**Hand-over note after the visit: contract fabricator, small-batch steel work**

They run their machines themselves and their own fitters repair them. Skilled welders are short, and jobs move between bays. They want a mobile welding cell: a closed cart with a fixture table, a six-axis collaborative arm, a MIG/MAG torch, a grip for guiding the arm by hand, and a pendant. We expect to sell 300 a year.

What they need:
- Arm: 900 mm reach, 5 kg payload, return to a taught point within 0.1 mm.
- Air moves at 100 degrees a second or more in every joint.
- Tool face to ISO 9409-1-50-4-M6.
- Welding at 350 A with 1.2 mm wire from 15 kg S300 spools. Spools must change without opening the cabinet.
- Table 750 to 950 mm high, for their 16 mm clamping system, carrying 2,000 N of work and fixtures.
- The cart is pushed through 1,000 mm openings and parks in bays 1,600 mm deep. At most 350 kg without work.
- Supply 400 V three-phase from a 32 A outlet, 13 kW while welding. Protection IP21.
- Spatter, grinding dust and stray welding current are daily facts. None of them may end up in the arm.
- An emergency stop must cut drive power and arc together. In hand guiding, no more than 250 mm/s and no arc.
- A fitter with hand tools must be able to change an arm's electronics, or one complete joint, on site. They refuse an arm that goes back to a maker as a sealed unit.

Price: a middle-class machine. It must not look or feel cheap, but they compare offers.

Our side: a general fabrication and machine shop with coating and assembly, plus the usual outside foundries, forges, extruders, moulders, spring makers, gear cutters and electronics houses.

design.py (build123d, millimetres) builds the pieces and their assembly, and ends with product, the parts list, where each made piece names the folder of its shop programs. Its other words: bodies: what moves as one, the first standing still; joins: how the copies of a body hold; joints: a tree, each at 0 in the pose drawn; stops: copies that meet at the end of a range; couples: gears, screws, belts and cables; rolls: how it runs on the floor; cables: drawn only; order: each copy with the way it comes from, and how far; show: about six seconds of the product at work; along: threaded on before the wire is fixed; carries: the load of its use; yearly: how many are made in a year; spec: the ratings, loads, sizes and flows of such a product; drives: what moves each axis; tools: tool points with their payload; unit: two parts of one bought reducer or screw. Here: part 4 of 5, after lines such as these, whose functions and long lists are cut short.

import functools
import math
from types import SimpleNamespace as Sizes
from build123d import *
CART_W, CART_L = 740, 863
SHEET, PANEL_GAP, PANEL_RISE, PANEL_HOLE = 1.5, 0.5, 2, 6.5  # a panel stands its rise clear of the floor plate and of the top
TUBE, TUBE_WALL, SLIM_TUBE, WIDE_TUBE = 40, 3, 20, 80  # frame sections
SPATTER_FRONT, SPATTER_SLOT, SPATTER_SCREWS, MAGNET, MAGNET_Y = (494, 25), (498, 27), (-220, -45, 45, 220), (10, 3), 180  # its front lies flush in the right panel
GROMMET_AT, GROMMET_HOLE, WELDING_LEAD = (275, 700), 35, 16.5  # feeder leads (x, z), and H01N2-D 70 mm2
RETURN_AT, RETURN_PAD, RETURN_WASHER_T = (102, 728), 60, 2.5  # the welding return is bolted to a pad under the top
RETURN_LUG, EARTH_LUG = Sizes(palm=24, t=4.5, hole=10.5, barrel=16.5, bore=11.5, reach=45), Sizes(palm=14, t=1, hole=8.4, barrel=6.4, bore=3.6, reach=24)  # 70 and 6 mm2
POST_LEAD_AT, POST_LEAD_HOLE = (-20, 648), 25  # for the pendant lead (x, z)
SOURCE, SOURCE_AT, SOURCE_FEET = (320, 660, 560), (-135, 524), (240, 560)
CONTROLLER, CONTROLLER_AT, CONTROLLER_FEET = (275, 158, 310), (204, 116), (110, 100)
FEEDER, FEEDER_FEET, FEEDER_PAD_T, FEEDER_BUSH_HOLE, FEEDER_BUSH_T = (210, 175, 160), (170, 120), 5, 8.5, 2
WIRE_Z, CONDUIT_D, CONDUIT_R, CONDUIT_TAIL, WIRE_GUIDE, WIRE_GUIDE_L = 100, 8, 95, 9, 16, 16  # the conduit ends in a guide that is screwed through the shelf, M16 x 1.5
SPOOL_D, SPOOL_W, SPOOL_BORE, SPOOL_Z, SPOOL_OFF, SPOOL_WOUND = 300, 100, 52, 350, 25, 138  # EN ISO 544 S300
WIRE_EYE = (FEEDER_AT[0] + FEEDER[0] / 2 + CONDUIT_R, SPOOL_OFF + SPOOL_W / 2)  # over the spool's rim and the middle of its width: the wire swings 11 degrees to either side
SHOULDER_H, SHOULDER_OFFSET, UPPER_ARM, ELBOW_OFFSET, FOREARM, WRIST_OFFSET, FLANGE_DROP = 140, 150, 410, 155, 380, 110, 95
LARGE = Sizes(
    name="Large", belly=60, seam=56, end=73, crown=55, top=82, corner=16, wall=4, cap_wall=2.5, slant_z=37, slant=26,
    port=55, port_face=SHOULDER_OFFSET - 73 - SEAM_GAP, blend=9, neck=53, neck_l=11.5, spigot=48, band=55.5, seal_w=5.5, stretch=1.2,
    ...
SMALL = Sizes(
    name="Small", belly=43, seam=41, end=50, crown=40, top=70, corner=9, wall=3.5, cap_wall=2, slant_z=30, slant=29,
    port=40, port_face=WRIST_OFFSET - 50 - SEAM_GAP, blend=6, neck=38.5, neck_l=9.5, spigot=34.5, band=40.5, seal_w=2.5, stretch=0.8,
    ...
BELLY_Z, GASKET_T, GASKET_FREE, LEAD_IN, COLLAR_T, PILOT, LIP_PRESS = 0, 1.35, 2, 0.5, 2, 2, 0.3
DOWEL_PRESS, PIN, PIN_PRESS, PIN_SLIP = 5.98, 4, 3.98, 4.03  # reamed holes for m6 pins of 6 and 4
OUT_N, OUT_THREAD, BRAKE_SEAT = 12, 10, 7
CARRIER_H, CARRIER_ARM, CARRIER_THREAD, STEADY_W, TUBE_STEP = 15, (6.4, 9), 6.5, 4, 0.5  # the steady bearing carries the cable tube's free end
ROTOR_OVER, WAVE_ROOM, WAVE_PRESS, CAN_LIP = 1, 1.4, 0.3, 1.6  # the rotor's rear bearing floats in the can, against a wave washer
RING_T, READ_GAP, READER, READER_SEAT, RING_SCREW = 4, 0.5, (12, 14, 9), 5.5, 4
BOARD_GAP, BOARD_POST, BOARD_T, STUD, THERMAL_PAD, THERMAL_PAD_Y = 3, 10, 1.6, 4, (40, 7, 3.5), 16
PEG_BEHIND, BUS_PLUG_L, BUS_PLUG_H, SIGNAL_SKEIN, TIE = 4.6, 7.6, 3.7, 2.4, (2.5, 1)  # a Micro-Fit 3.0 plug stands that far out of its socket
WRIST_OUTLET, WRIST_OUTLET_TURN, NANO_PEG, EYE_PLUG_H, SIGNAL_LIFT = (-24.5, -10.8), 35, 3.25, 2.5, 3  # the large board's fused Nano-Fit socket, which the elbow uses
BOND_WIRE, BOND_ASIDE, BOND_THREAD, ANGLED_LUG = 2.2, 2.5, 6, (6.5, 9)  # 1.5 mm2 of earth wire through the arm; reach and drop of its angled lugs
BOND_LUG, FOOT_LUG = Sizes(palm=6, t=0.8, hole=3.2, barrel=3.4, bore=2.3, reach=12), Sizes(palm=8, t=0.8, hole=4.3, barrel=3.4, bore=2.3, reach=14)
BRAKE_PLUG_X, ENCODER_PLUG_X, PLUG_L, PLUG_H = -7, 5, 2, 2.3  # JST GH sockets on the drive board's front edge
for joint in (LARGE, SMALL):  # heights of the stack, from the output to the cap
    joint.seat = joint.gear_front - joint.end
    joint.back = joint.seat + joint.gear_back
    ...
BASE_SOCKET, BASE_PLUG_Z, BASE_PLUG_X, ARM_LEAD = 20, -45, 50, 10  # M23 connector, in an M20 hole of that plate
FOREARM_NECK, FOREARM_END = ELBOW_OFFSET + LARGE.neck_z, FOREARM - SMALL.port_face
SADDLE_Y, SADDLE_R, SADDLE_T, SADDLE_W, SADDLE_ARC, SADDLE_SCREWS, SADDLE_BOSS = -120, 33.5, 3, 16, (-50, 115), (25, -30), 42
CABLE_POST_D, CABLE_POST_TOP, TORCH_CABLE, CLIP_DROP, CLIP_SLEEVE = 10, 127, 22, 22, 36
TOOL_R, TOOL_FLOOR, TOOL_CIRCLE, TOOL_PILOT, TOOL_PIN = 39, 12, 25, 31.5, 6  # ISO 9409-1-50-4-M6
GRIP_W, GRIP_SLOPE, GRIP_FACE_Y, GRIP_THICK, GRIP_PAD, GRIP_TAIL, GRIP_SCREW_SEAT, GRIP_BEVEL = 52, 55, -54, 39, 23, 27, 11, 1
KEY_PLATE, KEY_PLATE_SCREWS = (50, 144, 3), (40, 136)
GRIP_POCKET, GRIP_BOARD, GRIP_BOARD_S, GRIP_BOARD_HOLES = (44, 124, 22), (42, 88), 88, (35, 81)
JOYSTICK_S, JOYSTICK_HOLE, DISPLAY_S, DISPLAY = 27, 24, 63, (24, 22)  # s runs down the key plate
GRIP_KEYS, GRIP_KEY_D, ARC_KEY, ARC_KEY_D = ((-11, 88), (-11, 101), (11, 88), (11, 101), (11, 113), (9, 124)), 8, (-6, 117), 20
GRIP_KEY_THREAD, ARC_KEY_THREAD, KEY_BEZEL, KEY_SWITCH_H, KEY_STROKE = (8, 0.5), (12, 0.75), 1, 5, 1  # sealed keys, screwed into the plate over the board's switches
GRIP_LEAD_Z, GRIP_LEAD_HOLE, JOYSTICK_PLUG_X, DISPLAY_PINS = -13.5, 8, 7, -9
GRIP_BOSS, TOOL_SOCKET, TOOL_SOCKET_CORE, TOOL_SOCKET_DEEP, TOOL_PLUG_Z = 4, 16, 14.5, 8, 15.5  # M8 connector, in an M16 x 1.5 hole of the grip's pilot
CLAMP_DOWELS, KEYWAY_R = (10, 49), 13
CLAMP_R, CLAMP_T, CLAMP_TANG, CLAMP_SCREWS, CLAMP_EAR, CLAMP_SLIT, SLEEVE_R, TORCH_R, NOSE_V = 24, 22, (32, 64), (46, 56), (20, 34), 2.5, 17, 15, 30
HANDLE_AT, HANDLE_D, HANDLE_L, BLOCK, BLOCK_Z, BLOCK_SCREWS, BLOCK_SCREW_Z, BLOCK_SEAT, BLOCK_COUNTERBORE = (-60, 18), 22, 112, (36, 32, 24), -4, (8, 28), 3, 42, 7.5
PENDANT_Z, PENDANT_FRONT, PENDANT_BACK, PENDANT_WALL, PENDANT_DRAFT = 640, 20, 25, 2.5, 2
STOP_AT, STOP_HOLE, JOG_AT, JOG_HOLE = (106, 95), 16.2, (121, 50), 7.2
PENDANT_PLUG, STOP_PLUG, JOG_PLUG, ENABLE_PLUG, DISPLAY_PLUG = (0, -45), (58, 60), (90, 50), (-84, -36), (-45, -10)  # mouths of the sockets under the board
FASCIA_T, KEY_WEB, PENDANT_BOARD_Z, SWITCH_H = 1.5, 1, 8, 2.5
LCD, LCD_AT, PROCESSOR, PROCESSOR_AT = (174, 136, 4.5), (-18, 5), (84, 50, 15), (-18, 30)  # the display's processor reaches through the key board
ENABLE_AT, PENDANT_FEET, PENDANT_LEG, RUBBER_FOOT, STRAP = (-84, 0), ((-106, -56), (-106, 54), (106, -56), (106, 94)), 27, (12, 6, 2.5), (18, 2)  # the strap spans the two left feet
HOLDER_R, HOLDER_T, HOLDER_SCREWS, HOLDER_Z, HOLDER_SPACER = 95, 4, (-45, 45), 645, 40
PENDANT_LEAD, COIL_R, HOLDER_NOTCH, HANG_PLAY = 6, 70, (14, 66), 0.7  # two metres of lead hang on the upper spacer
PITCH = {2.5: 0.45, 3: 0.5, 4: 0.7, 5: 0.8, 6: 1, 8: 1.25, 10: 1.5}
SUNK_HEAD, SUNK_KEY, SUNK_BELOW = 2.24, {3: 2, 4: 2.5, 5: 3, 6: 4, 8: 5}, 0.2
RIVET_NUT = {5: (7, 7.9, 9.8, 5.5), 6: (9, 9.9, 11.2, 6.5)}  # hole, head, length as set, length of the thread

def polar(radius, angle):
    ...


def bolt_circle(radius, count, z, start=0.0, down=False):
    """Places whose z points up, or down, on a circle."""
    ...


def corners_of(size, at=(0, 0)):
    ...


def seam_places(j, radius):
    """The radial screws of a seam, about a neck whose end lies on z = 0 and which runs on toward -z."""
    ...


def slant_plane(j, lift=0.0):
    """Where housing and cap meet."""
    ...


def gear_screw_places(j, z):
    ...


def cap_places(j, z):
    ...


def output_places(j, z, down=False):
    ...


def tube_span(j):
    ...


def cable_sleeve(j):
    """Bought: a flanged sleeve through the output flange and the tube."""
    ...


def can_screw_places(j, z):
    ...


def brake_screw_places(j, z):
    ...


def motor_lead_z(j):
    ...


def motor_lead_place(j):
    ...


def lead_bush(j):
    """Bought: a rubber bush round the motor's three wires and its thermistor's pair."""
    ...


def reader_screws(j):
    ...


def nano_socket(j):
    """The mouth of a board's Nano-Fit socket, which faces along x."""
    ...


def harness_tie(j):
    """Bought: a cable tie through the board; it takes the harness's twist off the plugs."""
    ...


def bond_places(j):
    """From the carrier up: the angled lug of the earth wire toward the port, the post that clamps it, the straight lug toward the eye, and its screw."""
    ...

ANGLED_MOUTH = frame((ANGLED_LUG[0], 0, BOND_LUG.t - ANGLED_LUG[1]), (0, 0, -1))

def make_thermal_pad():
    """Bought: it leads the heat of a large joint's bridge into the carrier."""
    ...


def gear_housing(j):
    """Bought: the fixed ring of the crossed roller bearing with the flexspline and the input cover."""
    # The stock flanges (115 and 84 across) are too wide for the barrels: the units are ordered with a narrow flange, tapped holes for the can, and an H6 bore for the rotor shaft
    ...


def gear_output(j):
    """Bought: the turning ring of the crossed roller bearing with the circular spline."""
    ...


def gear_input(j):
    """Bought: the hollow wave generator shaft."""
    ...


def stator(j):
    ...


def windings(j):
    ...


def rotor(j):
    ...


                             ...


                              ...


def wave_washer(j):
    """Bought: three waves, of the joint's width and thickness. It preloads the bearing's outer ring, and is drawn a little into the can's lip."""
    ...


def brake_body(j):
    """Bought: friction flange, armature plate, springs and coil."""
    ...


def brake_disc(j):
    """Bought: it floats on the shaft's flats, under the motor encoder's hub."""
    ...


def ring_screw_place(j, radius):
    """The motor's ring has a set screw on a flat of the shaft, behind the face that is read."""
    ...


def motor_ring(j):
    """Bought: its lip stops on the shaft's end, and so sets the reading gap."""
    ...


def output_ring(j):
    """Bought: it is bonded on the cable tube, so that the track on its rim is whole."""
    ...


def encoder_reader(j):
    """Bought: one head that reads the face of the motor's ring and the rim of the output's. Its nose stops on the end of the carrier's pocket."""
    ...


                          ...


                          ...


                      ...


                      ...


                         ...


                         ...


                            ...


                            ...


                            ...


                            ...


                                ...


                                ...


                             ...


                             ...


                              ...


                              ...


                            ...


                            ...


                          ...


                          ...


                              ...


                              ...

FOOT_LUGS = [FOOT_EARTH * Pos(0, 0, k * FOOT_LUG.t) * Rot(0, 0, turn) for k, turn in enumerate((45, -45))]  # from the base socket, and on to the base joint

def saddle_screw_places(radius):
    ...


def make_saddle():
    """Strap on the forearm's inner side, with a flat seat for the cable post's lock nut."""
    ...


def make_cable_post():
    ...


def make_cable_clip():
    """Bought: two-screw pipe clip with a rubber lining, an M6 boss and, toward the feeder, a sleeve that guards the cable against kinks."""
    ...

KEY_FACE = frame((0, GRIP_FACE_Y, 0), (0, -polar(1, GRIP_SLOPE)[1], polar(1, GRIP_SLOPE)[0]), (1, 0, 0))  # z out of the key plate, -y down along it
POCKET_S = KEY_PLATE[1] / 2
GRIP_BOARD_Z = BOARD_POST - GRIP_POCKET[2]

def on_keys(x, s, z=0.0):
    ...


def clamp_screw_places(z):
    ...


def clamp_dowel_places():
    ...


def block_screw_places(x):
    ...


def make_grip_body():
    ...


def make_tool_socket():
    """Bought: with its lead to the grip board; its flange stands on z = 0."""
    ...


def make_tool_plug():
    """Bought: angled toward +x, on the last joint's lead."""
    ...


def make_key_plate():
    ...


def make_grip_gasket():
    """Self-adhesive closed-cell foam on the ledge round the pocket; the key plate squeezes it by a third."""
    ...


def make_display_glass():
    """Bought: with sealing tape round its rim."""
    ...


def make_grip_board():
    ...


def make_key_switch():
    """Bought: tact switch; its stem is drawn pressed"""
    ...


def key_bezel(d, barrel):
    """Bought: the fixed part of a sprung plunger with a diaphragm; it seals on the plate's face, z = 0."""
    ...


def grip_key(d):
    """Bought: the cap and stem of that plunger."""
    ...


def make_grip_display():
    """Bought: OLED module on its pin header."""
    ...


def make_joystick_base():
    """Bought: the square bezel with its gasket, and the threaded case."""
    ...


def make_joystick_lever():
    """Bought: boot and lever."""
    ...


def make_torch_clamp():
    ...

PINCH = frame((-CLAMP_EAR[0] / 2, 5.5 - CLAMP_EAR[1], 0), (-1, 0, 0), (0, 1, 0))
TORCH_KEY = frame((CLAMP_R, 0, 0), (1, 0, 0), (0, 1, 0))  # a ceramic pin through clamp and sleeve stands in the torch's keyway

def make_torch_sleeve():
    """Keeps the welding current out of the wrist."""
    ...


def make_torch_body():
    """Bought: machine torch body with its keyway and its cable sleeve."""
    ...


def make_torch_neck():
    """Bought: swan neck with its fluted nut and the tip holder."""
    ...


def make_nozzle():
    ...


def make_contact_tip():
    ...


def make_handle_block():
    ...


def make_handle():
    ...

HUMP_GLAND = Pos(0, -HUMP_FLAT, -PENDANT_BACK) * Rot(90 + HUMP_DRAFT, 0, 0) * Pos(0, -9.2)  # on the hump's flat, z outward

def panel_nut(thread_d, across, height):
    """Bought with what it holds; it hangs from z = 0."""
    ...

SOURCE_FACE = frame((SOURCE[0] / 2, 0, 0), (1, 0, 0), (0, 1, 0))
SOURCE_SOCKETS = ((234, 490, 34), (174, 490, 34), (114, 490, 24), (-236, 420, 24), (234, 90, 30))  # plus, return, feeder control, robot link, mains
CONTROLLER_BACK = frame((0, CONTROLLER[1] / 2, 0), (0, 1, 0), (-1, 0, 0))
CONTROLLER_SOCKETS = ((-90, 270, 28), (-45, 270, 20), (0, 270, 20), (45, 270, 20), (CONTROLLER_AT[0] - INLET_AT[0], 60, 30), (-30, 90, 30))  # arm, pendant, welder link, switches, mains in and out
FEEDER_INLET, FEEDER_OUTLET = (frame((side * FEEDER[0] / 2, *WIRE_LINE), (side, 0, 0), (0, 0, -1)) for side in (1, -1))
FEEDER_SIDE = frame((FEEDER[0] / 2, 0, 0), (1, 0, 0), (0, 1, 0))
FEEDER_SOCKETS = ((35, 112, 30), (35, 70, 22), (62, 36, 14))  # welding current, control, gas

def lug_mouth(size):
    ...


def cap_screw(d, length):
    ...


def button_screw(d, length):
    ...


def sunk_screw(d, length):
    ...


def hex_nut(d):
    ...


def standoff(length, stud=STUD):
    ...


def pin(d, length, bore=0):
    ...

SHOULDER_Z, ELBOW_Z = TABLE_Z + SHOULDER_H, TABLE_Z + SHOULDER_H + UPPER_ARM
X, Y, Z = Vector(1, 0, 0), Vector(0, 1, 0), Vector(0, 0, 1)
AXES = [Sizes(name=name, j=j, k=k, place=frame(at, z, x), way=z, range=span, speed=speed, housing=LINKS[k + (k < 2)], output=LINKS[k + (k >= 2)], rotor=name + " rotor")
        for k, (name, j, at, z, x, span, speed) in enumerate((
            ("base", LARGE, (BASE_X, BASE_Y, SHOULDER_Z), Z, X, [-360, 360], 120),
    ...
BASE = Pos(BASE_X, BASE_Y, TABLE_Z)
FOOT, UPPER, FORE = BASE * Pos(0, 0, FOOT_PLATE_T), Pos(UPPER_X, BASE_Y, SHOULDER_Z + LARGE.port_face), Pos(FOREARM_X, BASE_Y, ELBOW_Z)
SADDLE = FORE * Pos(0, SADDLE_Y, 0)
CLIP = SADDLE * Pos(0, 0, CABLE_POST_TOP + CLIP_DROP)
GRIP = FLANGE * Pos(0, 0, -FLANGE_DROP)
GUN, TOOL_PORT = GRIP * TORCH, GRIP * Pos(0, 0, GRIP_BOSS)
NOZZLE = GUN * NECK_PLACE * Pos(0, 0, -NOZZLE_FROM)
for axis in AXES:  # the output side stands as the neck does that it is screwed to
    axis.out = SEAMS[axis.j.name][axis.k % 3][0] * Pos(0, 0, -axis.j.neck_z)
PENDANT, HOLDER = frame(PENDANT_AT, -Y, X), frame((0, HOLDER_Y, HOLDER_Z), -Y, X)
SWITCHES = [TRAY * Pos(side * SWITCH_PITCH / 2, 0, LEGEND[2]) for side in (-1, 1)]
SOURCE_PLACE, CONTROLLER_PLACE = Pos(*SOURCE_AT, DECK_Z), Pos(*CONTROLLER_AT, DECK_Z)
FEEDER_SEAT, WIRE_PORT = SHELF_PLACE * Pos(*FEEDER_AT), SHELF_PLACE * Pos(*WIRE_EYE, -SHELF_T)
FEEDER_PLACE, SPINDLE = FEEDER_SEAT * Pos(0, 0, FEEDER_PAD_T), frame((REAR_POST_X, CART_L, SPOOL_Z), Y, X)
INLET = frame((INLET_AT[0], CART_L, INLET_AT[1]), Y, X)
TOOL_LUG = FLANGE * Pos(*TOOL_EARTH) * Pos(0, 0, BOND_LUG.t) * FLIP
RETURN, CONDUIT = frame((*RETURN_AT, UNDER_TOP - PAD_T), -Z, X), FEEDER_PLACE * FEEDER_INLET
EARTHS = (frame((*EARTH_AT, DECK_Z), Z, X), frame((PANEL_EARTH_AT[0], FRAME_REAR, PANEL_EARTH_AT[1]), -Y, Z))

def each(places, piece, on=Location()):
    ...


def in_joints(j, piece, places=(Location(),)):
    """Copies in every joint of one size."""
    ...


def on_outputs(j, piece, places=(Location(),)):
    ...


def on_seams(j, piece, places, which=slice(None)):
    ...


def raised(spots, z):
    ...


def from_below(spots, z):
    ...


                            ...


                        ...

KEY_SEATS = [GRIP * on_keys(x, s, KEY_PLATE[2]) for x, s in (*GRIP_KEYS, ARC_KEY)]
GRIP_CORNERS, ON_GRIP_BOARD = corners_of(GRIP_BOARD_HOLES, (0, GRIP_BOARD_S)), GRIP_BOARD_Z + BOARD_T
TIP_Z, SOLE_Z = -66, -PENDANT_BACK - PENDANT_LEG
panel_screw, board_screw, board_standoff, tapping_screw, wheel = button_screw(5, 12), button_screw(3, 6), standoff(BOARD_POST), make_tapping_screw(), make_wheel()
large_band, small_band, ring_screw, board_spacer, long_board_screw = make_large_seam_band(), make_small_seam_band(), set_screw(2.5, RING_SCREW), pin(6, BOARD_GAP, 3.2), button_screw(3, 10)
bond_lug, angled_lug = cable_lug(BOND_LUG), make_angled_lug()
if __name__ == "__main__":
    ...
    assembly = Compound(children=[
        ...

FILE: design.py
        *in_joints(LARGE, make_large_housing()),  # Large housing
        *in_joints(LARGE, make_large_gasket(), [Location(slant_plane(LARGE))]),  # Large gasket
        *in_joints(LARGE, make_large_cap()),  # Large cap
        *in_joints(LARGE, gear_housing(LARGE)),  # Large flexspline housing
        *on_outputs(LARGE, gear_output(LARGE)),  # Large circular spline
        *in_joints(LARGE, gear_input(LARGE)),  # Large wave generator
        *in_joints(LARGE, cap_screw(LARGE.gear_m, LARGE.gear_screw), gear_screw_places(LARGE, LARGE.seat - LARGE.gear_t)),  # Large reducer screw
        *on_outputs(LARGE, make_large_output_flange()),  # Large output flange
        *on_outputs(LARGE, cap_screw(LARGE.out_m, LARGE.out_screw), output_screw_places(LARGE)),  # Large output screw
        *in_joints(LARGE, make_large_cable_tube()),  # Large cable tube
        *in_joints(LARGE, cable_sleeve(LARGE)),  # Large cable sleeve
        *in_joints(LARGE, make_large_rotor_shaft()),  # Large rotor shaft
        *in_joints(LARGE, rotor(LARGE)),  # Large rotor
        *in_joints(LARGE, stator(LARGE)),  # Large stator
        *in_joints(LARGE, windings(LARGE)),  # Large windings
        *in_joints(LARGE, make_large_motor_can()),  # Large motor can
        *in_joints(LARGE, lead_bush(LARGE), [motor_lead_place(LARGE)]),  # Large lead bush
        *in_joints(LARGE, cap_screw(LARGE.can_m, LARGE.can_screw), can_screw_places(LARGE, LARGE.back + LARGE.can_foot)),  # Large can screw

        *in_joints(LARGE, rotor_bearing(LARGE, True), [Pos(0, 0, LARGE.bearing_z)]),  # Large bearing outer ring
        *in_joints(LARGE, rotor_bearing(LARGE, False), [Pos(0, 0, LARGE.bearing_z)]),  # Large bearing inner ring
        *in_joints(LARGE, wave_washer(LARGE), [Pos(0, 0, LARGE.wave_z)]),  # Large wave washer
        *in_joints(LARGE, brake_body(LARGE)),  # Large brake
        *in_joints(LARGE, brake_disc(LARGE)),  # Large brake disc
        *in_joints(LARGE, make_large_carrier()),  # Large carrier
        *in_joints(LARGE, steady_bearing(LARGE, True), [Pos(0, 0, LARGE.steady_z)]),  # Large steady outer ring
        *in_joints(LARGE, steady_bearing(LARGE, False), [Pos(0, 0, LARGE.steady_z)]),  # Large steady inner ring
        *in_joints(LARGE, cap_screw(LARGE.can_m, LARGE.brake_screw), brake_screw_places(LARGE, LARGE.carrier_z + BRAKE_SEAT)),  # Large brake screw
        *in_joints(LARGE, motor_ring(LARGE)),  # Large motor encoder ring
        *in_joints(LARGE, output_ring(LARGE)),  # Large output encoder ring
        *in_joints(LARGE, ring_screw, [ring_screw_place(LARGE, LARGE.flats / 2 + RING_SCREW)]),  # Large ring screw
        *in_joints(LARGE, encoder_reader(LARGE)),  # Large encoder reader
        *in_joints(LARGE, cap_screw(2.5, 10), raised(reader_screws(LARGE), LARGE.reader_z + READER_SEAT)),  # Large reader screw
        *in_joints(LARGE, board_spacer, board_places(LARGE, LARGE.carrier_top)),  # Large board spacer
        *in_joints(LARGE, make_large_drive_board(), [Pos(0, 0, LARGE.board_z)]),  # Large drive board
        *in_joints(LARGE, long_board_screw, board_places(LARGE, LARGE.board_z + BOARD_T)),  # Large board screw
        *in_joints(LARGE, harness_tie(LARGE), [Pos(0, 0, LARGE.board_z)]),  # Large harness tie
        *in_joints(LARGE, make_thermal_pad(), [Pos(0, THERMAL_PAD_Y, LARGE.carrier_top)]),  # Large thermal pad
        *in_joints(LARGE, standoff(LARGE.cap_post), cap_places(LARGE, LARGE.carrier_top)),  # Large cap standoff
        *in_joints(LARGE, standoff(LARGE.cap_post, BOND_THREAD), bond_places(LARGE)[1:2]),  # Large earth post
        *in_joints(LARGE, angled_lug, bond_places(LARGE)[:1]),  # Large angled earth lug
        *in_joints(LARGE, bond_lug, bond_places(LARGE)[2:3]),  # Large earth lug
        *in_joints(LARGE, board_screw, bond_places(LARGE)[3:]),  # Large earth screw
        *in_joints(LARGE, board_screw, cap_places(LARGE, LARGE.cap_seat + 2)),  # Large cover screw
        *on_seams(LARGE, sunk_screw(LARGE.seam_m, LARGE.seam_screw), seam_places(LARGE, LARGE.neck - SUNK_BELOW)),  # Large seam screw
        *on_seams(LARGE, make_large_seam_seal(), [Location()], slice(3)),  # Large seam seal
        *on_seams(LARGE, make_large_link_ring(), [Location()], slice(3, None)),  # Large link ring
        *on_seams(LARGE, large_band, [Pos(0, 0, -LARGE.seal_w)], slice(3)),  # Large seam band
        *on_seams(LARGE, large_band, [Pos(0, 0, -LARGE.seal_w)], slice(3, None)),  # Large link band
        *in_joints(SMALL, make_small_housing()),  # Small housing
        *in_joints(SMALL, make_small_gasket(), [Location(slant_plane(SMALL))]),  # Small gasket
        *in_joints(SMALL, make_small_cap()),  # Small cap
        *in_joints(SMALL, gear_housing(SMALL)),  # Small flexspline housing
        *on_outputs(SMALL, gear_output(SMALL)),  # Small circular spline
        *in_joints(SMALL, gear_input(SMALL)),  # Small wave generator
        *in_joints(SMALL, cap_screw(SMALL.gear_m, SMALL.gear_screw), gear_screw_places(SMALL, SMALL.seat - SMALL.gear_t)),  # Small reducer screw
        *on_outputs(SMALL, make_small_output_flange()),  # Small output flange
        *on_outputs(SMALL, cap_screw(SMALL.out_m, SMALL.out_screw), output_screw_places(SMALL)),  # Small output screw
        *in_joints(SMALL, make_small_cable_tube()),  # Small cable tube
        *in_joints(SMALL, cable_sleeve(SMALL)),  # Small cable sleeve
        *in_joints(SMALL, make_small_rotor_shaft()),  # Small rotor shaft
        *in_joints(SMALL, rotor(SMALL)),  # Small rotor
        *in_joints(SMALL, stator(SMALL)),  # Small stator
        *in_joints(SMALL, windings(SMALL)),  # Small windings
        *in_joints(SMALL, make_small_motor_can()),  # Small motor can
        *in_joints(SMALL, lead_bush(SMALL), [motor_lead_place(SMALL)]),  # Small lead bush
        *in_joints(SMALL, cap_screw(SMALL.can_m, SMALL.can_screw), can_screw_places(SMALL, SMALL.back + SMALL.can_foot)),  # Small can screw
        *in_joints(SMALL, rotor_bearing(SMALL, True), [Pos(0, 0, SMALL.bearing_z)]),  # Small bearing outer ring
        *in_joints(SMALL, rotor_bearing(SMALL, False), [Pos(0, 0, SMALL.bearing_z)]),  # Small bearing inner ring
        *in_joints(SMALL, wave_washer(SMALL), [Pos(0, 0, SMALL.wave_z)]),  # Small wave washer
        *in_joints(SMALL, brake_body(SMALL)),  # Small brake
        *in_joints(SMALL, brake_disc(SMALL)),  # Small brake disc
        *in_joints(SMALL, make_small_carrier()),  # Small carrier
        *in_joints(SMALL, steady_bearing(SMALL, True), [Pos(0, 0, SMALL.steady_z)]),  # Small steady outer ring
        *in_joints(SMALL, steady_bearing(SMALL, False), [Pos(0, 0, SMALL.steady_z)]),  # Small steady inner ring
        *in_joints(SMALL, cap_screw(SMALL.can_m, SMALL.brake_screw), brake_screw_places(SMALL, SMALL.carrier_z + BRAKE_SEAT)),  # Small brake screw
        *in_joints(SMALL, motor_ring(SMALL)),  # Small motor encoder ring
        *in_joints(SMALL, output_ring(SMALL)),  # Small output encoder ring
        *in_joints(SMALL, ring_screw, [ring_screw_place(SMALL, SMALL.flats / 2 + RING_SCREW)]),  # Small ring screw
        *in_joints(SMALL, encoder_reader(SMALL)),  # Small encoder reader
        *in_joints(SMALL, cap_screw(2.5, 10), raised(reader_screws(SMALL), SMALL.reader_z + READER_SEAT)),  # Small reader screw
        *in_joints(SMALL, board_spacer, board_places(SMALL, SMALL.carrier_top)),  # Small board spacer
        *in_joints(SMALL, make_small_drive_board(), [Pos(0, 0, SMALL.board_z)]),  # Small drive board
        *in_joints(SMALL, long_board_screw, board_places(SMALL, SMALL.board_z + BOARD_T)),  # Small board screw
        *in_joints(SMALL, harness_tie(SMALL), [Pos(0, 0, SMALL.board_z)]),  # Small harness tie
        *in_joints(SMALL, standoff(SMALL.cap_post), cap_places(SMALL, SMALL.carrier_top)),  # Small cap standoff
        *in_joints(SMALL, standoff(SMALL.cap_post, BOND_THREAD), bond_places(SMALL)[1:2]),  # Small earth post
        *in_joints(SMALL, angled_lug, bond_places(SMALL)[:1]),  # Small angled earth lug
        *in_joints(SMALL, bond_lug, bond_places(SMALL)[2:3]),  # Small earth lug
        *in_joints(SMALL, board_screw, bond_places(SMALL)[3:]),  # Small earth screw
        *in_joints(SMALL, board_screw, cap_places(SMALL, SMALL.cap_seat + 2)),  # Small cover screw
        *on_seams(SMALL, sunk_screw(SMALL.seam_m, SMALL.seam_screw), seam_places(SMALL, SMALL.neck - SUNK_BELOW)),  # Small seam screw
        *on_seams(SMALL, make_small_seam_seal(), [Location()], slice(3)),  # Small seam seal
        *on_seams(SMALL, make_small_link_ring(), [Location()], slice(3, None)),  # Small link ring
        *on_seams(SMALL, small_band, [Pos(0, 0, -SMALL.seal_w)], slice(3)),  # Small seam band
        *on_seams(SMALL, small_band, [Pos(0, 0, -SMALL.seal_w)], slice(3, None)),  # Small link band
        SADDLE * make_saddle(),  # Saddle-1
        *each(saddle_screw_places(SADDLE_R + SADDLE_T), button_screw(4, 10), SADDLE),  # Saddle screw
        SADDLE * make_cable_post(),  # Cable post-1
        SADDLE * Pos(0, 0, SADDLE_BOSS) * hex_nut(CABLE_POST_D),  # Cable post nut-1
        CLIP * make_cable_clip(),  # Cable clip-1

        GRIP * make_grip_body(),  # Grip body-1
        GRIP * Pos(0, -TOOL_CIRCLE, -6) * pin(TOOL_PIN, 12),  # Grip dowel-1
        TOOL_PORT * make_tool_socket(),  # Tool socket-1
        TOOL_PORT * make_tool_plug(),  # Tool plug-1
        *each(bolt_circle(TOOL_CIRCLE, 4, -GRIP_SCREW_SEAT, 45, down=True), cap_screw(6, 20), GRIP),  # Grip screw
        *each([on_keys(x, s, -GRIP_POCKET[2]) for x, s in GRIP_CORNERS], board_standoff, GRIP),  # Grip standoff
        GRIP * on_keys(0, GRIP_BOARD_S, GRIP_BOARD_Z) * make_grip_board(),  # Grip board-1
        *each([on_keys(x, s, ON_GRIP_BOARD) for x, s in GRIP_CORNERS], board_screw, GRIP),  # Grip board screw
        *each([on_keys(x, s, ON_GRIP_BOARD) for x, s in (*GRIP_KEYS, ARC_KEY)], make_key_switch(), GRIP),  # Key switch
        *each(KEY_SEATS[:-1], key_bezel(GRIP_KEY_D, GRIP_KEY_THREAD[0])),  # Grip key bezel
        *each(KEY_SEATS[:-1], grip_key(GRIP_KEY_D)),  # Grip key
        KEY_SEATS[-1] * key_bezel(ARC_KEY_D, ARC_KEY_THREAD[0]),  # Arc key bezel-1
        KEY_SEATS[-1] * grip_key(ARC_KEY_D),  # Arc key-1
        GRIP * on_keys(0, DISPLAY_S, ON_GRIP_BOARD) * make_grip_display(),  # Grip display-1
        GRIP * on_keys(0, POCKET_S, -GASKET_T) * make_grip_gasket(),  # Grip gasket-1
        GRIP * KEY_FACE * make_key_plate(),  # Key plate-1
        GRIP * on_keys(0, DISPLAY_S, KEY_PLATE[2]) * make_display_glass(),  # Display glass-1
        *each([on_keys(x, s, KEY_PLATE[2]) for x, s in corners_of(KEY_PLATE_SCREWS, (0, POCKET_S))], button_screw(3, 8), GRIP),  # Key plate screw
        GRIP * on_keys(0, JOYSTICK_S, KEY_PLATE[2]) * make_joystick_base(),  # Joystick base-1
        GRIP * on_keys(0, JOYSTICK_S, KEY_PLATE[2]) * make_joystick_lever(),  # Joystick lever-1
        GRIP * on_keys(0, JOYSTICK_S) * panel_nut(JOYSTICK_HOLE, 29, 3),  # Joystick nut-1
        GUN * make_torch_clamp(),  # Torch clamp-1
        *each([at * Pos(0, 0, -6) for at in clamp_dowel_places()], pin(PIN, 12), GRIP),  # Clamp dowel
        GUN * TORCH_KEY * Pos(0, 0, KEYWAY_R + 0.5 - CLAMP_R) * pin(PIN, 10),  # Torch key-1
        *each(clamp_screw_places(-CLAMP_T / 2), cap_screw(5, 30), GRIP),  # Clamp screw
        GUN * PINCH * cap_screw(5, 20),  # Pinch screw-1
        GUN * make_torch_sleeve(),  # Torch sleeve-1
        GUN * make_torch_body(),  # Torch body-1
        GUN * make_torch_neck(),  # Torch neck-1
        NOZZLE * make_nozzle(),  # Gas nozzle-1
        NOZZLE * Pos(0, 0, TIP_Z) * make_contact_tip(),  # Contact tip-1
        GUN * make_handle_block(),  # Handle block-1
        *each(block_screw_places(-GRIP_W / 2 - BLOCK_SEAT), cap_screw(4, 50), GUN),  # Block screw
        GUN * Pos(*HANDLE_AT, BLOCK_Z + BLOCK[2]) * make_handle(),  # Handle-1
        *each(from_below([HANDLE_AT], BLOCK_Z + 10), cap_screw(6, 30), GUN),  # Handle screw
    ])


# ---- Cables
def spot(place, x=0.0, y=0.0, z=0.0):
    return (place * Pos(x, y, z)).position


def lead(d, corners, finish="black rubber", radius=0.0):
    """A cable that runs straight from corner to corner, each (link, point), and rounds them."""
    points = [Vector(point) for _, point in corners]
    ways = [(b - a).normalized() for a, b in zip(points, points[1:])]
    through = [(corners[0][0], points[0], ways[0])]
    for (link, _), point, before, after in zip(corners[1:], points[1:], ways, ways[1:]):
        back = (radius or 3.05 * d) * math.tan(math.radians(before.get_angle(after)) / 2)
        through += [(link, point - before * back, before), (link, point + after * back, after)]
    through.append((corners[-1][0], points[-1], ways[-1]))
    kept = [b for a, b in zip([None] + through, through) if a is None or (a[1] - b[1]).length > 1]
    return {"d": d, "finish": finish, "through": [[link, [round(v, 2) for v in point], [round(v, 3) for v in way]] for link, point, way in kept]}


def on(link, place, *points):
    return [(link, spot(place, *point)) for point in points]


def eye_way(j, d, aside):
    """Corners (x, y, height over the board) from the eye through the tie to a socket. The signal skein lies on top; at the elbow, the wrists' wires go to the fused socket."""
    b = j.board
    x = b.tie[0] + TIE[0] / 2 + 3.05 * d
    if not aside:
        return [(x, b.bus_y / 2, EYE_PLUG_H + SIGNAL_LIFT), (*b.signal_way[1], EYE_PLUG_H + SIGNAL_LIFT), (*b.signal_way[0], EYE_PLUG_H), (*b.signal, EYE_PLUG_H)]
    if d < j.skein:
        return [(x, aside, EYE_PLUG_H), (b.tie[0] - 2, aside, EYE_PLUG_H), *[spot(nano_socket(j), out, math.copysign(SMALL.board.power_pitch / 2, aside), EYE_PLUG_H) for out in (8, 0)]]
    y = b.power[1] + math.copysign(b.power_pitch / 2, aside)
    return [(x, y, EYE_PLUG_H), (b.power[0], y, EYE_PLUG_H)]


def up_the_tube(axis, d, aside=0.0):
    """A skein from the output flange to its socket at the drive board's eye."""
    j = axis.j
    return on(axis.output, axis.place, (0, aside, tube_span(j)[0] - 6)) + on(axis.housing, axis.place * Pos(0, 0, j.board_z + BOARD_T), (0, aside, -11), *eye_way(j, d, aside))


def down_to_port(axis, d, aside):
    """A skein from the plug at the drive board's edge to the middle of the port, where a bow gives it the length that its twist takes up."""
    j, b = axis.j, axis.j.board
    x, z = b.outer + BUS_PLUG_L + 3.05 * d, j.board_z + BOARD_T + BUS_PLUG_H
    return on(axis.housing, axis.place, (b.outer, b.bus_y + aside, z), (x, b.bus_y + aside, z), (x, aside, -j.bow))


def harness():
    """Three loose skeins of fine-stranded wires with no jacket, so that they twist about each other: 48 V, its return, and between them logic feed, safety feed and a screened CAN pair."""
    base, shoulder, elbow, wrist_1, wrist_2, wrist_3 = AXES
    for side, finish in ((-1, "red plastic"), (0, "grey plastic"), (1, "black plastic")):
        (heavy, wide), (light, near) = ((j.skein if side else SIGNAL_SKEIN, side * j.fan) for j in (LARGE, SMALL))
        port = lambda axis, aside: on(axis.housing, axis.place, (axis.j.port_face - 8, aside, 0))
        along_forearm = on("forearm", FORE, (35, near, 0), (0, -45, near), (0, -FOREARM_END, near))
        yield lead(heavy, on("frame", BASE, (0, wide, 4)) + up_the_tube(base, heavy, wide), finish)
        yield lead(heavy, down_to_port(base, heavy, wide) + up_the_tube(shoulder, heavy, -wide), finish)
        yield lead(heavy, down_to_port(shoulder, heavy, -wide) + port(shoulder, -wide) + port(elbow, wide) + down_to_port(elbow, heavy, wide)[::-1], finish)
        yield lead(light, up_the_tube(elbow, light, near)[::-1] + along_forearm + down_to_port(wrist_1, light, -near)[::-1], finish)
        yield lead(light, up_the_tube(wrist_1, light, -near)[::-1] + down_to_port(wrist_2, light, near)[::-1], finish)
        yield lead(light, up_the_tube(wrist_2, light, near)[::-1] + down_to_port(wrist_3, light, near)[::-1], finish)


def earth_wires():
    """From the base socket to the foot's stud, and on beside the harness from post to post, as far as the tool flange."""
    base, shoulder, elbow, wrist_1, wrist_2, wrist_3 = AXES

    def through_tube(axis):
        mouth, ahead = (spot(bond_places(axis.j)[2] * lug_mouth(BOND_LUG), z=out) for out in (0, 4))
        return on(axis.housing, axis.place, mouth, ahead, (BOND_ASIDE, 0, mouth.Z)) + on(axis.output, axis.place, (BOND_ASIDE, 0, tube_span(axis.j)[0] - 6))

    def to_port(axis):
        mouth = spot(bond_places(axis.j)[0] * ANGLED_MOUTH)
        return on(axis.housing, axis.place, mouth, (mouth.X, mouth.Y, 0))

    def from_stud(k, x):
        mouth = FOOT_LUGS[k] * lug_mouth(FOOT_LUG)
        return on("frame", FOOT, spot(mouth), spot(mouth, z=15), (x, 0, spot(mouth).Z))
    port = lambda axis: on(axis.housing, axis.place, (axis.j.port_face - 4, -8, 4))
    end, high = spot(TOOL_LUG * ANGLED_MOUTH), spot(TOOL_LUG * ANGLED_MOUTH, z=8)
    ways = (from_stud(0, -BOND_ASIDE) + on("frame", BASE, (-BOND_ASIDE, 0, 4)), from_stud(1, BOND_ASIDE) + through_tube(base)[::-1], to_port(base) + through_tube(shoulder)[::-1],
            to_port(shoulder) + port(shoulder) + port(elbow) + to_port(elbow)[::-1],
            through_tube(elbow) + on("forearm", FORE, (35, 0, -BOND_ASIDE), (-3, -45, -6), (-3, -FOREARM_END, -6)) + to_port(wrist_1)[::-1],
            through_tube(wrist_1) + to_port(wrist_2)[::-1], through_tube(wrist_2) + to_port(wrist_3)[::-1],
            through_tube(wrist_3)[:3] + [("tool", point) for point in (spot(wrist_3.place, BOND_ASIDE, 0, high.Z - ELBOW_Z), high, end)])
    return [lead(BOND_WIRE, way, "yellow plastic") for way in ways]


def tool_leads():
    """A loop in the tool flange lets the plug come out with the grip; the logic feed's return runs beside the signal skein."""
    z, wrist, fan = GRIP_BOSS + TOOL_PLUG_Z, AXES[5], SMALL.fan
    loop = lambda x, rise: on("tool", GRIP, (0, x, z + 10.5 + rise), (0, 24, z + 9.5 + rise), (24, 18, z + 3.5 + rise), (25, 0, z + rise), (13, 0, z + rise))
    return [lead(SIGNAL_SKEIN, up_the_tube(wrist, SIGNAL_SKEIN)[:0:-1] + loop(0, 0), "grey plastic"),
            lead(SMALL.skein, up_the_tube(wrist, SMALL.skein, -fan)[:0:-1] + [("tool", spot(wrist.place, 0, -fan, z + 13 - FLANGE_DROP))] + loop(0, 2.3)[1:], "black plastic"),
            lead(SIGNAL_SKEIN, on("tool", GRIP, (0, 0, GRIP_BOSS - 6), (0, 0, GRIP_LEAD_Z), (0, -50, GRIP_LEAD_Z))
                 + on("tool", GRIP * KEY_FACE, (0, -25, -20), (0, GRIP_BOARD[1] / 2 - GRIP_BOARD_S, GRIP_BOARD_Z - PLUG_H)), "grey plastic")]


def joint_leads(axis):
    """Motor, thermistor, brake and encoder leads: each leaves what it serves along y, rises, and runs straight into its plug."""
    j, b, z = axis.j, axis.j.board, axis.j.board_z + BOARD_T + PLUG_H

    def riser(d, start, plug_x, edge, clear, finish):
        y = math.copysign(clear + 3.1 * d, edge)
        return lead(d, on(axis.housing, axis.place, start, (start[0], y, start[2]), (plug_x, y, z), (plug_x, edge, z)), finish)
    return [*[riser(j.motor_lead, (side * (j.motor_lead + 0.1), j.stator - 3, motor_lead_z(j)), side * b.motor_pitch, b.rear, b.rear + b.motor_plug, colour)
              for side, colour in ((-1, "orange plastic"), (0, "white plastic"), (1, "black plastic"))],
            riser(1, (0, j.stator - 3, motor_lead_z(j) + j.motor_lead / 2 + 0.7), b.sensor_x, b.rear, j.can + 1, "yellow plastic"),
            riser(2, (BRAKE_PLUG_X, 0.7 - j.brake, j.carrier_z - 4), BRAKE_PLUG_X, -b.front, b.front + PLUG_L, "red plastic"),
            riser(1.5, (3, -j.output_ring - READER[1], j.reader_z + 3), ENCODER_PLUG_X, -b.front, b.front + PLUG_L, "grey plastic")]


def socket(place, face, sockets_on_it, k, out=6):
    return spot(place * face, *sockets_on_it[k][:2], out)


def in_cart(d, *points, finish="black rubber"):
    return lead(d, [("frame", point) for point in points], finish)


def control(k, out=6): return socket(CONTROLLER_PLACE, CONTROLLER_BACK, CONTROLLER_SOCKETS, k, out)
def source(k, out=6): return socket(SOURCE_PLACE, SOURCE_FACE, SOURCE_SOCKETS, k, out)
def feeder(k, out=6): return socket(FEEDER_PLACE, FEEDER_SIDE, FEEDER_SOCKETS, k, out)


def through_grommet(d, from_socket, to_socket, rise):
    x, z, start, end = GROMMET_AT[0], GROMMET_AT[1] + rise, source(from_socket), feeder(to_socket)
    return in_cart(d, start, (x, start.Y, z), (x, CART_L + 10, z), (x, end.Y, end.Z), end)


def to_switch(place, out):
    end, start = spot(place, 0, -19, -32), control(3)
    return in_cart(5, start, control(3, out), (44, start.Y + out - 6, 540 + out / 2), (44, 120, 540 + out / 2), (end.X, 120, 540 + out / 2), (end.X, end.Y, 540 + out / 2), end, finish="grey plastic")


def pendant_lead():
    """From the pendant's board, round its coil behind the holder, and through the gland in the post to the controller."""
    rise, hang, quarters = PENDANT_Z - HOLDER_Z, HOLDER_SCREWS[1] + 5 + PENDANT_LEAD / 2 - COIL_R, 17
    rear, front, (x, z), inside = -HOLDER_T - HOLDER_SPACER + 5, -HOLDER_T - PENDANT_LEAD / 2 - 0.5, POST_LEAD_AT, control(1, 80)
    turn, out = spot(HUMP_GLAND, z=-27), spot(HUMP_GLAND, z=36.5)
    first = lead(PENDANT_LEAD, on("frame", PENDANT, (*PENDANT_PLUG, PENDANT_BOARD_Z - 4), (0, turn.Y, PENDANT_BOARD_Z - 4), turn, out) + on("frame", HOLDER, (0, out.Y + rise, rear), (-20, out.Y + rise, rear)))
    coil = [["frame", [round(v, 1) for v in spot(HOLDER, *Vector(polar(COIL_R, -90 * k)) + Vector(0, hang, rear + (front - rear) * k / quarters))],
             [round(v, 3) for v in (HOLDER * Rot(0, 0, -90 * (k + 1))).x_axis.direction]] for k in range(2, quarters)]
    last = lead(PENDANT_LEAD, on("frame", HOLDER, (0, hang - COIL_R, front), (x, hang - COIL_R, front), (x, z - HOLDER_Z, front))
                + [("frame", p) for p in ((x, 80, z), (120, 80, z), (inside.X, inside.Y, z), inside, control(1))])
    return {**first, "through": first["through"] + coil + last["through"]}


TORCH_LOOP = (("tool", (52, -70, 1430)), ("wrist 2", (25, -86, 1545)), ("wrist 1", (-2, -46, 1612)), ("forearm", (-25, 60, 1622)), ("forearm", (-42, 160, 1597)), ("forearm", (-47, 240, 1572)),
              ("forearm", (-48, 335, 1555)), *[("forearm", spot(CLIP, 0, y)) for y in (-40, 0, 40)], ("forearm", (-50, 745, 1523)), ("upper arm", (-30, 942, 1422)),
              ("shoulder", (12, 1165, 1160)), ("frame", (64, 1233, 889)), ("frame", (66, 1228, 745)), ("frame", (20, 1205, 635)), ("frame", (-85, 1160, 605)), ("frame", (-185, 1105, 640)), ("frame", (-222, 1025, 682)), ("frame", (-180, 953, 702)))


def torch_cable():
    """Liner, welding current, gas hose and trigger pair in one jacket."""
    outlet = FEEDER_PLACE * FEEDER_OUTLET
    points = [("tool", spot(GUN, z=121)), ("tool", spot(GUN, z=156)), *[(link, Vector(p)) for link, p in TORCH_LOOP], ("frame", spot(outlet, z=30)), ("frame", spot(outlet, z=6))]
    ways = [(b[1] - a[1]).normalized() for a, b in zip(points, points[1:])]
    spans = [(b[1] - a[1]).length for a, b in zip(points, points[1:])]
    headings = [ways[0], ways[0]] + [(ways[k] / spans[k] + ways[k + 1] / spans[k + 1]).normalized() for k in range(1, len(ways) - 2)] + [ways[-1], ways[-1]]
    return {"d": TORCH_CABLE, "finish": "black rubber", "through": [[link, [round(v, 1) for v in p], [round(v, 3) for v in way]] for (link, p), way in zip(points, headings)]}


def cables():
    arm, plug = control(0), spot(BASE, BASE_PLUG_X - 12, 0, BASE_PLUG_Z)
    to_floor, to_panel, to_table = *[at * lug_mouth(EARTH_LUG) for at in EARTHS], RETURN * lug_mouth(RETURN_LUG)
    return [
        in_cart(ARM_LEAD, arm, control(0, 120), (arm.X, 600, 740), plug + X * 150, plug),
        *harness(), *earth_wires(), *tool_leads(),
        *[cable for axis in AXES for cable in joint_leads(axis)],
        lead(2, on("tool", GRIP * KEY_FACE, (JOYSTICK_PLUG_X, -JOYSTICK_S - 8, -8), (JOYSTICK_PLUG_X, GRIP_BOARD[1] / 2 - GRIP_BOARD_S - 2, ON_GRIP_BOARD + 2)), "grey plastic"),
        in_cart(14, spot(INLET, z=-24), control(4)),
        in_cart(5, spot(INLET, 0, 12, -24), spot(INLET, 0, 12, -60), spot(to_floor, z=40), spot(to_floor), finish="yellow plastic"),
        in_cart(5, spot(INLET, 0, -12, -24), spot(INLET, 0, -12, -60), spot(INLET, 0, -86, -60), spot(to_panel, z=62), spot(to_panel), finish="yellow plastic"),
        in_cart(12, control(5), (control(5).X, source(4).Y, source(4).Z), source(4)),
        in_cart(8, control(2), (control(2).X, source(3).Y, control(2).Z), (120, source(3).Y, source(3).Z), source(3), finish="grey plastic"),
        to_switch(SWITCHES[0], 40), to_switch(SWITCHES[1], 60),
        pendant_lead(),
        *[lead(2.5, on("frame", PENDANT, (STOP_AT[0] - 7, STOP_AT[1] + side, -3), (STOP_PLUG[0] - side, STOP_AT[1] - 15 + side, -3), (STOP_PLUG[0] - side, STOP_PLUG[1], PENDANT_BOARD_Z - 3)), "red plastic") for side in (-2, 2)],  # a pair for each contact
        *[lead(2.5, on("frame", PENDANT, *[(ENABLE_AT[0] + side, y, z) for y, z in ((-7, -6), (-16, -6), (-26, PENDANT_BOARD_Z - 3), (ENABLE_PLUG[1], PENDANT_BOARD_Z - 3))]), "yellow plastic") for side in (-2, 2)],
        lead(2.5, on("frame", PENDANT, (DISPLAY_PLUG[0], PROCESSOR_AT[1] - PROCESSOR[1] / 2, PENDANT_BOARD_Z - 3), (*DISPLAY_PLUG, PENDANT_BOARD_Z - 3)), "grey plastic"),
        lead(2, on("frame", PENDANT, (JOG_AT[0] - 10, JOG_AT[1], 0), (100, JOG_AT[1], 0), (*JOG_PLUG, PENDANT_BOARD_Z - 3)), "grey plastic"),
        through_grommet(WELDING_LEAD, 0, 0, 5), through_grommet(8, 2, 1, -8.5),
        in_cart(WELDING_LEAD, source(1), source(1, 190), (source(1, 190).X, RETURN_AT[1], spot(to_table).Z), spot(to_table)),
        in_cart(1.2, spot(SPINDLE, SPOOL_WOUND + 0.6, 0, WIRE_EYE[1]), spot(WIRE_PORT, z=-6), spot(WIRE_PORT, z=WIRE_GUIDE_L), finish="steel"),
        torch_cable()]


# ---- The product: pieces
def named(piece, count=1, after=0):
    return [f"{piece}-{after + n + 1}" for n in range(count)]


def made(name, material, finish, **more):
    return {name: {"folder": name.lower().replace(" ", "_"), "material": material, "finish": finish, **more}}


def bought(name, what, finish=None, material=None, grams=None, **more):
    return {name: {key: value for key, value in {"bought": what, "finish": finish, "material": material, "grams": grams, **more}.items() if value}}


def thread(places, d, length, male=False, pitch=None):
    return [{"male": male, "d": d, "pitch": pitch or PITCH[d], "from": tuple(spot(at)), "to": tuple(spot(at, z=-length))} for at in places]


def bought_standoff(name, length, stud=STUD):
    return bought(name, f"hex standoff M3x{length} male-female", "nickel", "brass", threads=thread([Location()], 3, stud, True) + thread([Pos(0, 0, length)], 3, 6))


def barrel_thread(d, length, pitch):
    return thread([Location()], d, length, True, pitch)


def bought_rivet_nut(d):
    length, threaded = RIVET_NUT[d][2:]
    return bought(f"M{d} rivet nut", f"flush countersunk steel rivet nut M{d}, grip 1.5 to 3.5, as set", "zinc steel", "steel", threads=thread([Pos(0, 0, threaded - length)], d, threaded))


def bought_key(name, cap_d, d, pitch, finish):
    unit = f"sealed panel plunger M{d} x {pitch}, IP67, sprung, stroke {KEY_STROKE} mm, with a cap of {cap_d} mm"
    return {**bought(name, unit, finish, "PA6"), **bought(f"{name} bezel", unit, "nickel", "brass", threads=barrel_thread(d, KEY_PLATE[2] + 1, pitch))}

def bought_nut(name, d, height, pitch):
    return bought(name, f"panel nut M{d} x {pitch}", "grey plastic", "PA6", threads=thread([Location()], d, height, pitch=pitch))


BLACK, BLUE, WHITE, GREY = "#0b0b0d gloss paint", "#1c4fb0 paint", "#eceef2 plastic", "#77797d plastic"
S235, DC01, CAST, AL = "mild steel S235", "steel DC01", "aluminium A356", "aluminium 6061-T6"
LARGE.torque, LARGE.reducer_grams, SMALL.torque, SMALL.reducer_grams = (140, 217), (1330, 420, 170), (24, 54), (470, 200, 90)
LARGE.reducer = "strain wave reducer, high-torque hollow unit size 25, narrow flange, 120:1, 87 N m at 2000 rpm, 140 N m on average, 217 N m peak, with crossed roller bearing and lip seals"
SMALL.reducer = "strain wave reducer, short hollow unit size 17, narrow flange, 100:1, 24 N m rated, 54 N m peak, with crossed roller bearing and lip seals"
LARGE.motor, LARGE.motor_grams, LARGE.holds, LARGE.brake_grams, LARGE.balls = "70x26, 48 V, 1.7 N m, 12 A, with thermistor", (233, 135, 155), 1.8, (300, 35), (6805, 6704)
SMALL.motor, SMALL.motor_grams, SMALL.holds, SMALL.brake_grams, SMALL.balls = "50x14, 48 V, 0.42 N m, 4.4 A, with thermistor", (69, 43, 49), 0.4, (95, 14), (6803, 6701)
LARGE.preload, LARGE.wave_free, SMALL.preload, SMALL.wave_free = 60, 3.2, 40, 2.5
BOND_TERMINAL, ANGLED_TERMINAL = "toothed crimp ring terminal M3, 1.5 mm2", "toothed crimp ring terminal M3, 1.5 mm2, angled 90 degrees"


def joint_pieces(j):
    n, brake = j.name, f"spring-applied hollow shaft brake 24 V, {j.holds} N m"
    steady = f"thin section ball bearing {j.balls[1]}-2RS, {2 * j.tube:g} x {2 * j.steady:g} x {STEADY_W}"
    ring_thread, wave_d = thread([ring_screw_place(j, j.motor_ring)], 2.5, j.motor_ring - j.journal), 2 * j.bearing - 0.4
    band = made(f"{n} seam band", "rubber EPDM", "#e4e6ea rubber")
    return {
        **made(f"{n} housing", CAST, BLUE), **made(f"{n} cap", "PC-ABS", WHITE), **made(f"{n} gasket", "foam", "#d8dade rubber"),
        **made(f"{n} seam seal", "rubber NBR", "black rubber"), **made(f"{n} link ring", "rubber NBR", "black rubber"), **band, f"{n} link band": {**band[f"{n} seam band"], "finish": "#1c4fb0 rubber"},
        **made(f"{n} output flange", "aluminium 7075-T6", "aluminium"), **made(f"{n} cable tube", AL, "aluminium"), **made(f"{n} rotor shaft", "alloy steel 42CrMo4", "blackened steel"),
        **made(f"{n} motor can", AL, "aluminium"), **made(f"{n} carrier", AL, "aluminium"), **made(f"{n} drive board", "FR4", "green"),
        **bought(f"{n} flexspline housing", j.reducer, "steel", "steel", j.reducer_grams[0], threads=thread(can_screw_places(j, j.back), j.can_m, 8)),
        **bought(f"{n} circular spline", j.reducer, "steel", "steel", j.reducer_grams[1], threads=thread(output_places(j, -j.end, down=True), j.out_m, OUT_THREAD)),
        **bought(f"{n} wave generator", j.reducer, "steel", "steel", j.reducer_grams[2]),
        **bought(f"{n} cable sleeve", f"flanged cable sleeve {2 * (j.tube - j.tube_wall):g} mm, cut to length", "white plastic", "PA6"),
        **bought(f"{n} lead bush", f"rubber grommet for a {j.lead_hole} mm hole, open end", "black rubber", "rubber", flexible=True),
        **bought(f"{n} stator", f"frameless torque motor {j.motor}", "dark grey paint", "steel", j.motor_grams[0]),
        **bought(f"{n} windings", f"frameless torque motor {j.motor}", "copper", "copper", j.motor_grams[1]),
        **bought(f"{n} rotor", f"frameless torque motor {j.motor}", "nickel", "steel", j.motor_grams[2]),
        **bought(f"{n} bearing outer ring", f"BEARING {j.balls[0]}"), **bought(f"{n} bearing inner ring", f"BEARING {j.balls[0]}"),
        **bought(f"{n} wave washer", f"wave spring washer for bearing {j.balls[0]}, {wave_d:g} x {wave_d - 2 * j.wave[0]:g} x {j.wave[1]}, free height {j.wave_free}, {j.preload} N at {WAVE_ROOM}", "steel", "spring steel", flexible=True),
        **bought(f"{n} steady outer ring", steady, "steel", "steel"), **bought(f"{n} steady inner ring", steady, "steel", "steel"),
        **bought(f"{n} brake", brake, "blackened steel", "steel", j.brake_grams[0]), **bought(f"{n} brake disc", brake, "#6b5a48 plastic", "steel", j.brake_grams[1]),
        **bought(f"{n} motor encoder ring", f"magnetic absolute encoder ring {2 * j.motor_ring:g} mm, 17 bit, on a set-screw hub", "dark grey plastic", "steel", threads=ring_thread),
        **bought(f"{n} output encoder ring", f"magnetic absolute encoder ring {2 * j.output_ring:g} mm, 19 bit, plain bore for bonding", "dark grey plastic", "steel"),
        **bought(f"{n} encoder reader", f"dual absolute encoder read head 3.3 V, SPI, with a turn counter that needs no battery, for {2 * j.motor_ring:g} mm rings", "green plastic", "FR4", 4),
        **bought(f"{n} seam screw", f"ISO10642 M{j.seam_m}x{j.seam_screw}"), **bought(f"{n} reducer screw", f"ISO4762 M{j.gear_m}x{j.gear_screw}"),
        **bought(f"{n} output screw", f"ISO4762 M{j.out_m}x{j.out_screw}"), **bought(f"{n} can screw", f"ISO4762 M{j.can_m}x{j.can_screw}"),
        **bought(f"{n} brake screw", f"ISO4762 M{j.can_m}x{j.brake_screw}"), **bought(f"{n} reader screw", "ISO4762 M2.5x10"), **bought(f"{n} ring screw", f"ISO4026 M2.5x{RING_SCREW}"),
        **bought(f"{n} board spacer", f"aluminium round spacer M3 x {BOARD_GAP}, plain, outside 6", "aluminium", "aluminium"), **bought(f"{n} board screw", "ISO7380 M3x10"),
        **bought(f"{n} harness tie", "cable tie 2.5 x 100, nylon, 80 N", "black plastic", "PA6", flexible=True),
        **bought_standoff(f"{n} earth post", j.cap_post, BOND_THREAD), **bought(f"{n} earth screw", "ISO7380 M3x6", "zinc steel"),
        **bought(f"{n} earth lug", BOND_TERMINAL, "tin", "copper"), **bought(f"{n} angled earth lug", ANGLED_TERMINAL, "tin", "copper"),
        **bought_standoff(f"{n} cap standoff", j.cap_post), **bought(f"{n} cover screw", "ISO7380 M3x6")}


def unit_threads(feet, d):
    return thread(from_below(corners_of(feet), 0), d, 14)


SWIVEL_CASTOR, FIXED_CASTOR = "swivel castor 150 x 46 with total brake, 300 kg, plate 100 x 85", "fixed castor 150 x 46, 300 kg, plate 100 x 85"
START, SELECTOR = "industrial push button 22 mm, momentary, 1 NO, lit 24 V", "panel key switch 22 mm, 3 positions, maintained, 3 NO, key out in every position, 24 V"
SPOOL_ADAPTER, JOYSTICK, JOG_UNIT = "braked spool adapter for S300 spools", "three-axis Hall joystick 3.3 V, spring centred, IP65", "rotary encoder 3.3 V with jog wheel"
PIECES = {
    **{name: piece for part in ("Floor plate", "Front post", "Rear post", "Centre post", "Feeder post", "Side rail", "Side sill", "Cross rail", "Front sill", "Leaf post", "Tray guide", "Arm pad", "Feeder shelf")
       for name, piece in made(part, S235, BLACK).items()},
    **{name: piece for part in ("Left leaf", "Right leaf", "Left panel", "Right panel", "Rear panel", "Switch tray", "Tray front", "Pendant holder") for name, piece in made(part, DC01, BLACK).items()},
    **made("Top plate", S235, "blackened steel"), **made("Legend plate", "aluminium 5052-H32", "#2b2c2f paint"), **made("Feeder pad", "phenolic laminate", "black plastic"),
    **made("Spatter tray", "galvanised steel DX51D", "zinc steel"), **made("Tray pull", "aluminium 5052-H32", "aluminium"),
    **bought("Tray screw", "ISO7380 M5x12", "blackened steel"), **bought("Tray nut", "ISO4032 M5"), **bought("Tray magnet", f"MAGNET {MAGNET[0]}x{MAGNET[1]}"),
    **bought("Vent seal", "self-adhesive foam strip 15 x 10", "black rubber", "foam"),
    **bought("Top screw", "ISO10642 M6x25", "blackened steel"), **bought("Stand plug", "ISO4026 M6x8", "blackened steel"), **bought("Panel screw", "ISO7380 M5x12", "blackened steel"), **bought("Holder screw", "ISO10642 M5x55", "blackened steel"),
    **bought("Castor bolt", "ISO4017 M8x12"), **bought("Unit bolt", "ISO4017 M8x20"), **bought("Earth bolt", "ISO4017 M8x12"), **bought("Shelf screw", "ISO4762 M6x20"), **bought("Feeder screw", "ISO4762 M6x25"),
    **bought_rivet_nut(5), **bought_rivet_nut(6), **bought("Feeder bush", "insulating shoulder bush M6, 22 x 8 x 7, glass-epoxy", "black plastic", "FR4"),
    **bought("Feeder washer", "large or penny washer ISO7093 M6, 18 x 1.6, zinc steel", "zinc steel", "mild steel"),
    **made("Return pad", S235, "steel"), **bought("Return bolt", "ISO4017 M10x20"), **bought("Return washer", "large or penny washer ISO7093 M10, 30 x 2.5, zinc steel", "zinc steel", "mild steel"),
    **bought("Return spring washer", "conical washer DIN 6796 M10, 23 x 10.5 x 2.5, free height 3.2, as tightened flat with 21 kN", "blackened steel", "spring steel"),
    **bought("Inlet screw", "ISO7380 M5x12", "blackened steel"), **bought("Inlet nut", "ISO4032 M5"),
    **bought("Start button", START, "#8fe04c plastic", "PA6", 15, threads=barrel_thread(22, 13, 1.5)), **bought("Start contact block", START, "grey plastic", "PA6", 20),
    **bought("Selector switch", SELECTOR, "black plastic", "PA6", 18, threads=barrel_thread(22, 13, 1.5)), **bought("Selector contact block", SELECTOR, "grey plastic", "PA6", 20),
    **bought_nut("Switch nut", 22, 6, 1.5), **bought_nut("Stop button nut", 16, 4, 1), **bought_nut("Enabling switch nut", 16, 4, 1), **bought_nut("Gland nut", 12, 4, 1.5),
    **bought_nut("Jog encoder nut", 7, 2, 0.75), **bought_nut("Joystick nut", JOYSTICK_HOLE, 3, 1), **bought_nut("Base socket nut", BASE_SOCKET, 4, 1.5),
    **bought("Castor plate", SWIVEL_CASTOR, "zinc steel", "steel", 450), **bought("Castor fork", SWIVEL_CASTOR, "zinc steel", "steel", 1000), **bought("Front wheel", SWIVEL_CASTOR, "#a9a7a5 plastic", "PA6", 750),
    **bought("Castor bracket", FIXED_CASTOR, "zinc steel", "steel", 900), **bought("Rear wheel", FIXED_CASTOR, "#a9a7a5 plastic", "PA6", 750),
    **bought("Welding source", "MIG/MAG inverter welding source 400 V, 350 A, fan cooled, with fuses, earth terminal and earth-current monitor", "#24262a paint", "steel", 55000, threads=unit_threads(SOURCE_FEET, 8)),
    **bought("Controller", "robot controller 400 V in an IP21 case, with isolator, breakers, 48 V 1000 W supply, fused logic and safety feeds, brake-release key, brake chopper, safety contactors and EtherCAT",
             "#17181b paint", "steel", 15000, threads=unit_threads(CONTROLLER_FEET, 8)),
    **bought("Wire feeder", "four-roll wire feeder 42 V with gas valve and Euro connector", "#17181b paint", "steel", 9000, threads=unit_threads(FEEDER_FEET, 6)),
    **bought("Wire conduit", "insulated wire conduit 8 x 4, cut to length", "black plastic", "PA6"),
    **bought("Wire guide", "insulating bulkhead wire guide M16 x 1.5 with a ceramic eye, for 8 mm conduit", "black plastic", "PA6", 9, threads=thread([Pos(0, 0, WIRE_GUIDE_L)], WIRE_GUIDE, WIRE_GUIDE_L, True, 1.5)),
    **bought("Return lug", "tube cable lug 70 mm2, M10", "tin", "copper"), **bought("Earth lug", "crimp ring terminal M8, 4-6 mm2", "tin", "copper"),
    **bought("Mains inlet", "IEC 60309 appliance inlet 400 V 32 A, five poles, flange 75 x 75", "red plastic", "PA6", 210),
    **bought("Grommet", f"rubber grommet for a {GROMMET_HOLE} mm hole, {SHEET} mm panel", "black rubber", "rubber", flexible=True),
    **bought("Post grommet", f"rubber grommet for a {POST_LEAD_HOLE} mm hole, {TUBE_WALL} mm panel", "black rubber", "rubber", flexible=True), **bought("Earth nut", "ISO4032 M8"),
    **bought("Spool spindle", SPOOL_ADAPTER, "zinc steel", "steel", 450), **bought("Spool hub", SPOOL_ADAPTER, "black plastic", "PA6", 180, threads=thread([Pos(0, 0, SPOOL_OFF + SPOOL_W + 18)], 48, 18, True, 3)),
    **bought("Spool nut", "hub nut M48 x 3 for S300 spools", "black plastic", "PA6", threads=thread([Pos(0, 0, 16)], 48, 16, pitch=3)),
    **bought("Wire spool", "uncoated welding wire G3Si1 1.2 mm on an S300 spool, 15 kg", "steel", "steel", 15700),
    **made("Spool cover", "PC-ABS", "black plastic"), **bought("Spool cover screw", "high knurled thumb screw M5x8, head 20 mm", "zinc steel", "steel", threads=thread([Location()], 5, 8, True)),
    **made("Pendant back", "PC-ABS", GREY), **made("Pendant front", "PC-ABS", GREY), **made("Fascia", "acrylic", "#3a3d42 plastic"), **made("Keypad", "silicone", "#c9cbd0 rubber"), **made("Pendant board", "FR4", "green"),
    **bought("Pendant display", "slim 8 inch touch display 5 V, 174 x 136, with its processor board", "#46505e plastic", "glass", 260), **bought("Pendant screw", "TAPPING 2.9x9.5"),
    **bought("Emergency stop button", "emergency stop button 16 mm, two break contacts, 24 V", "#d8202c plastic", "PA6", 18, threads=barrel_thread(16, 10, 1)),
    **bought("Enabling switch", "three-position enabling switch 16 mm, two contacts, 24 V", "#e9c21c rubber", "PA6", 12, threads=barrel_thread(16, 10, 1)),
    **bought("Hand strap", "elastic webbing strap 18 mm with two eyelets", "black rubber", "fabric"), **bought("Rubber foot", "tapered rubber bumper, 12 across and 6 high, for a 2.9 mm screw", "black rubber", "rubber"),
    **bought("Rubber foot screw", "TAPPING 2.9x9.5"),
    **bought("Jog encoder", JOG_UNIT, "zinc steel", "zinc", 8, threads=thread([Pos(0, 0, 5.7)], 7, 8, True, 0.75)), **bought("Jog wheel", JOG_UNIT, "#55575b plastic", "ABS", 14),
    **bought("Hang stud", "shouldered keyhole screw 4 x 10 for plastics", "zinc steel", "steel", threads=thread([Location()], 4, 10, True, -1.8)),
    **bought("Pendant gland", "cable gland M12 x 1.5 with strain relief", "black plastic", "PA6", threads=barrel_thread(12, 8, 1.5)), **bought("Holder spacer", f"spacer sleeve 10 x 5.3 x {HOLDER_SPACER}", "blackened steel", "steel"),
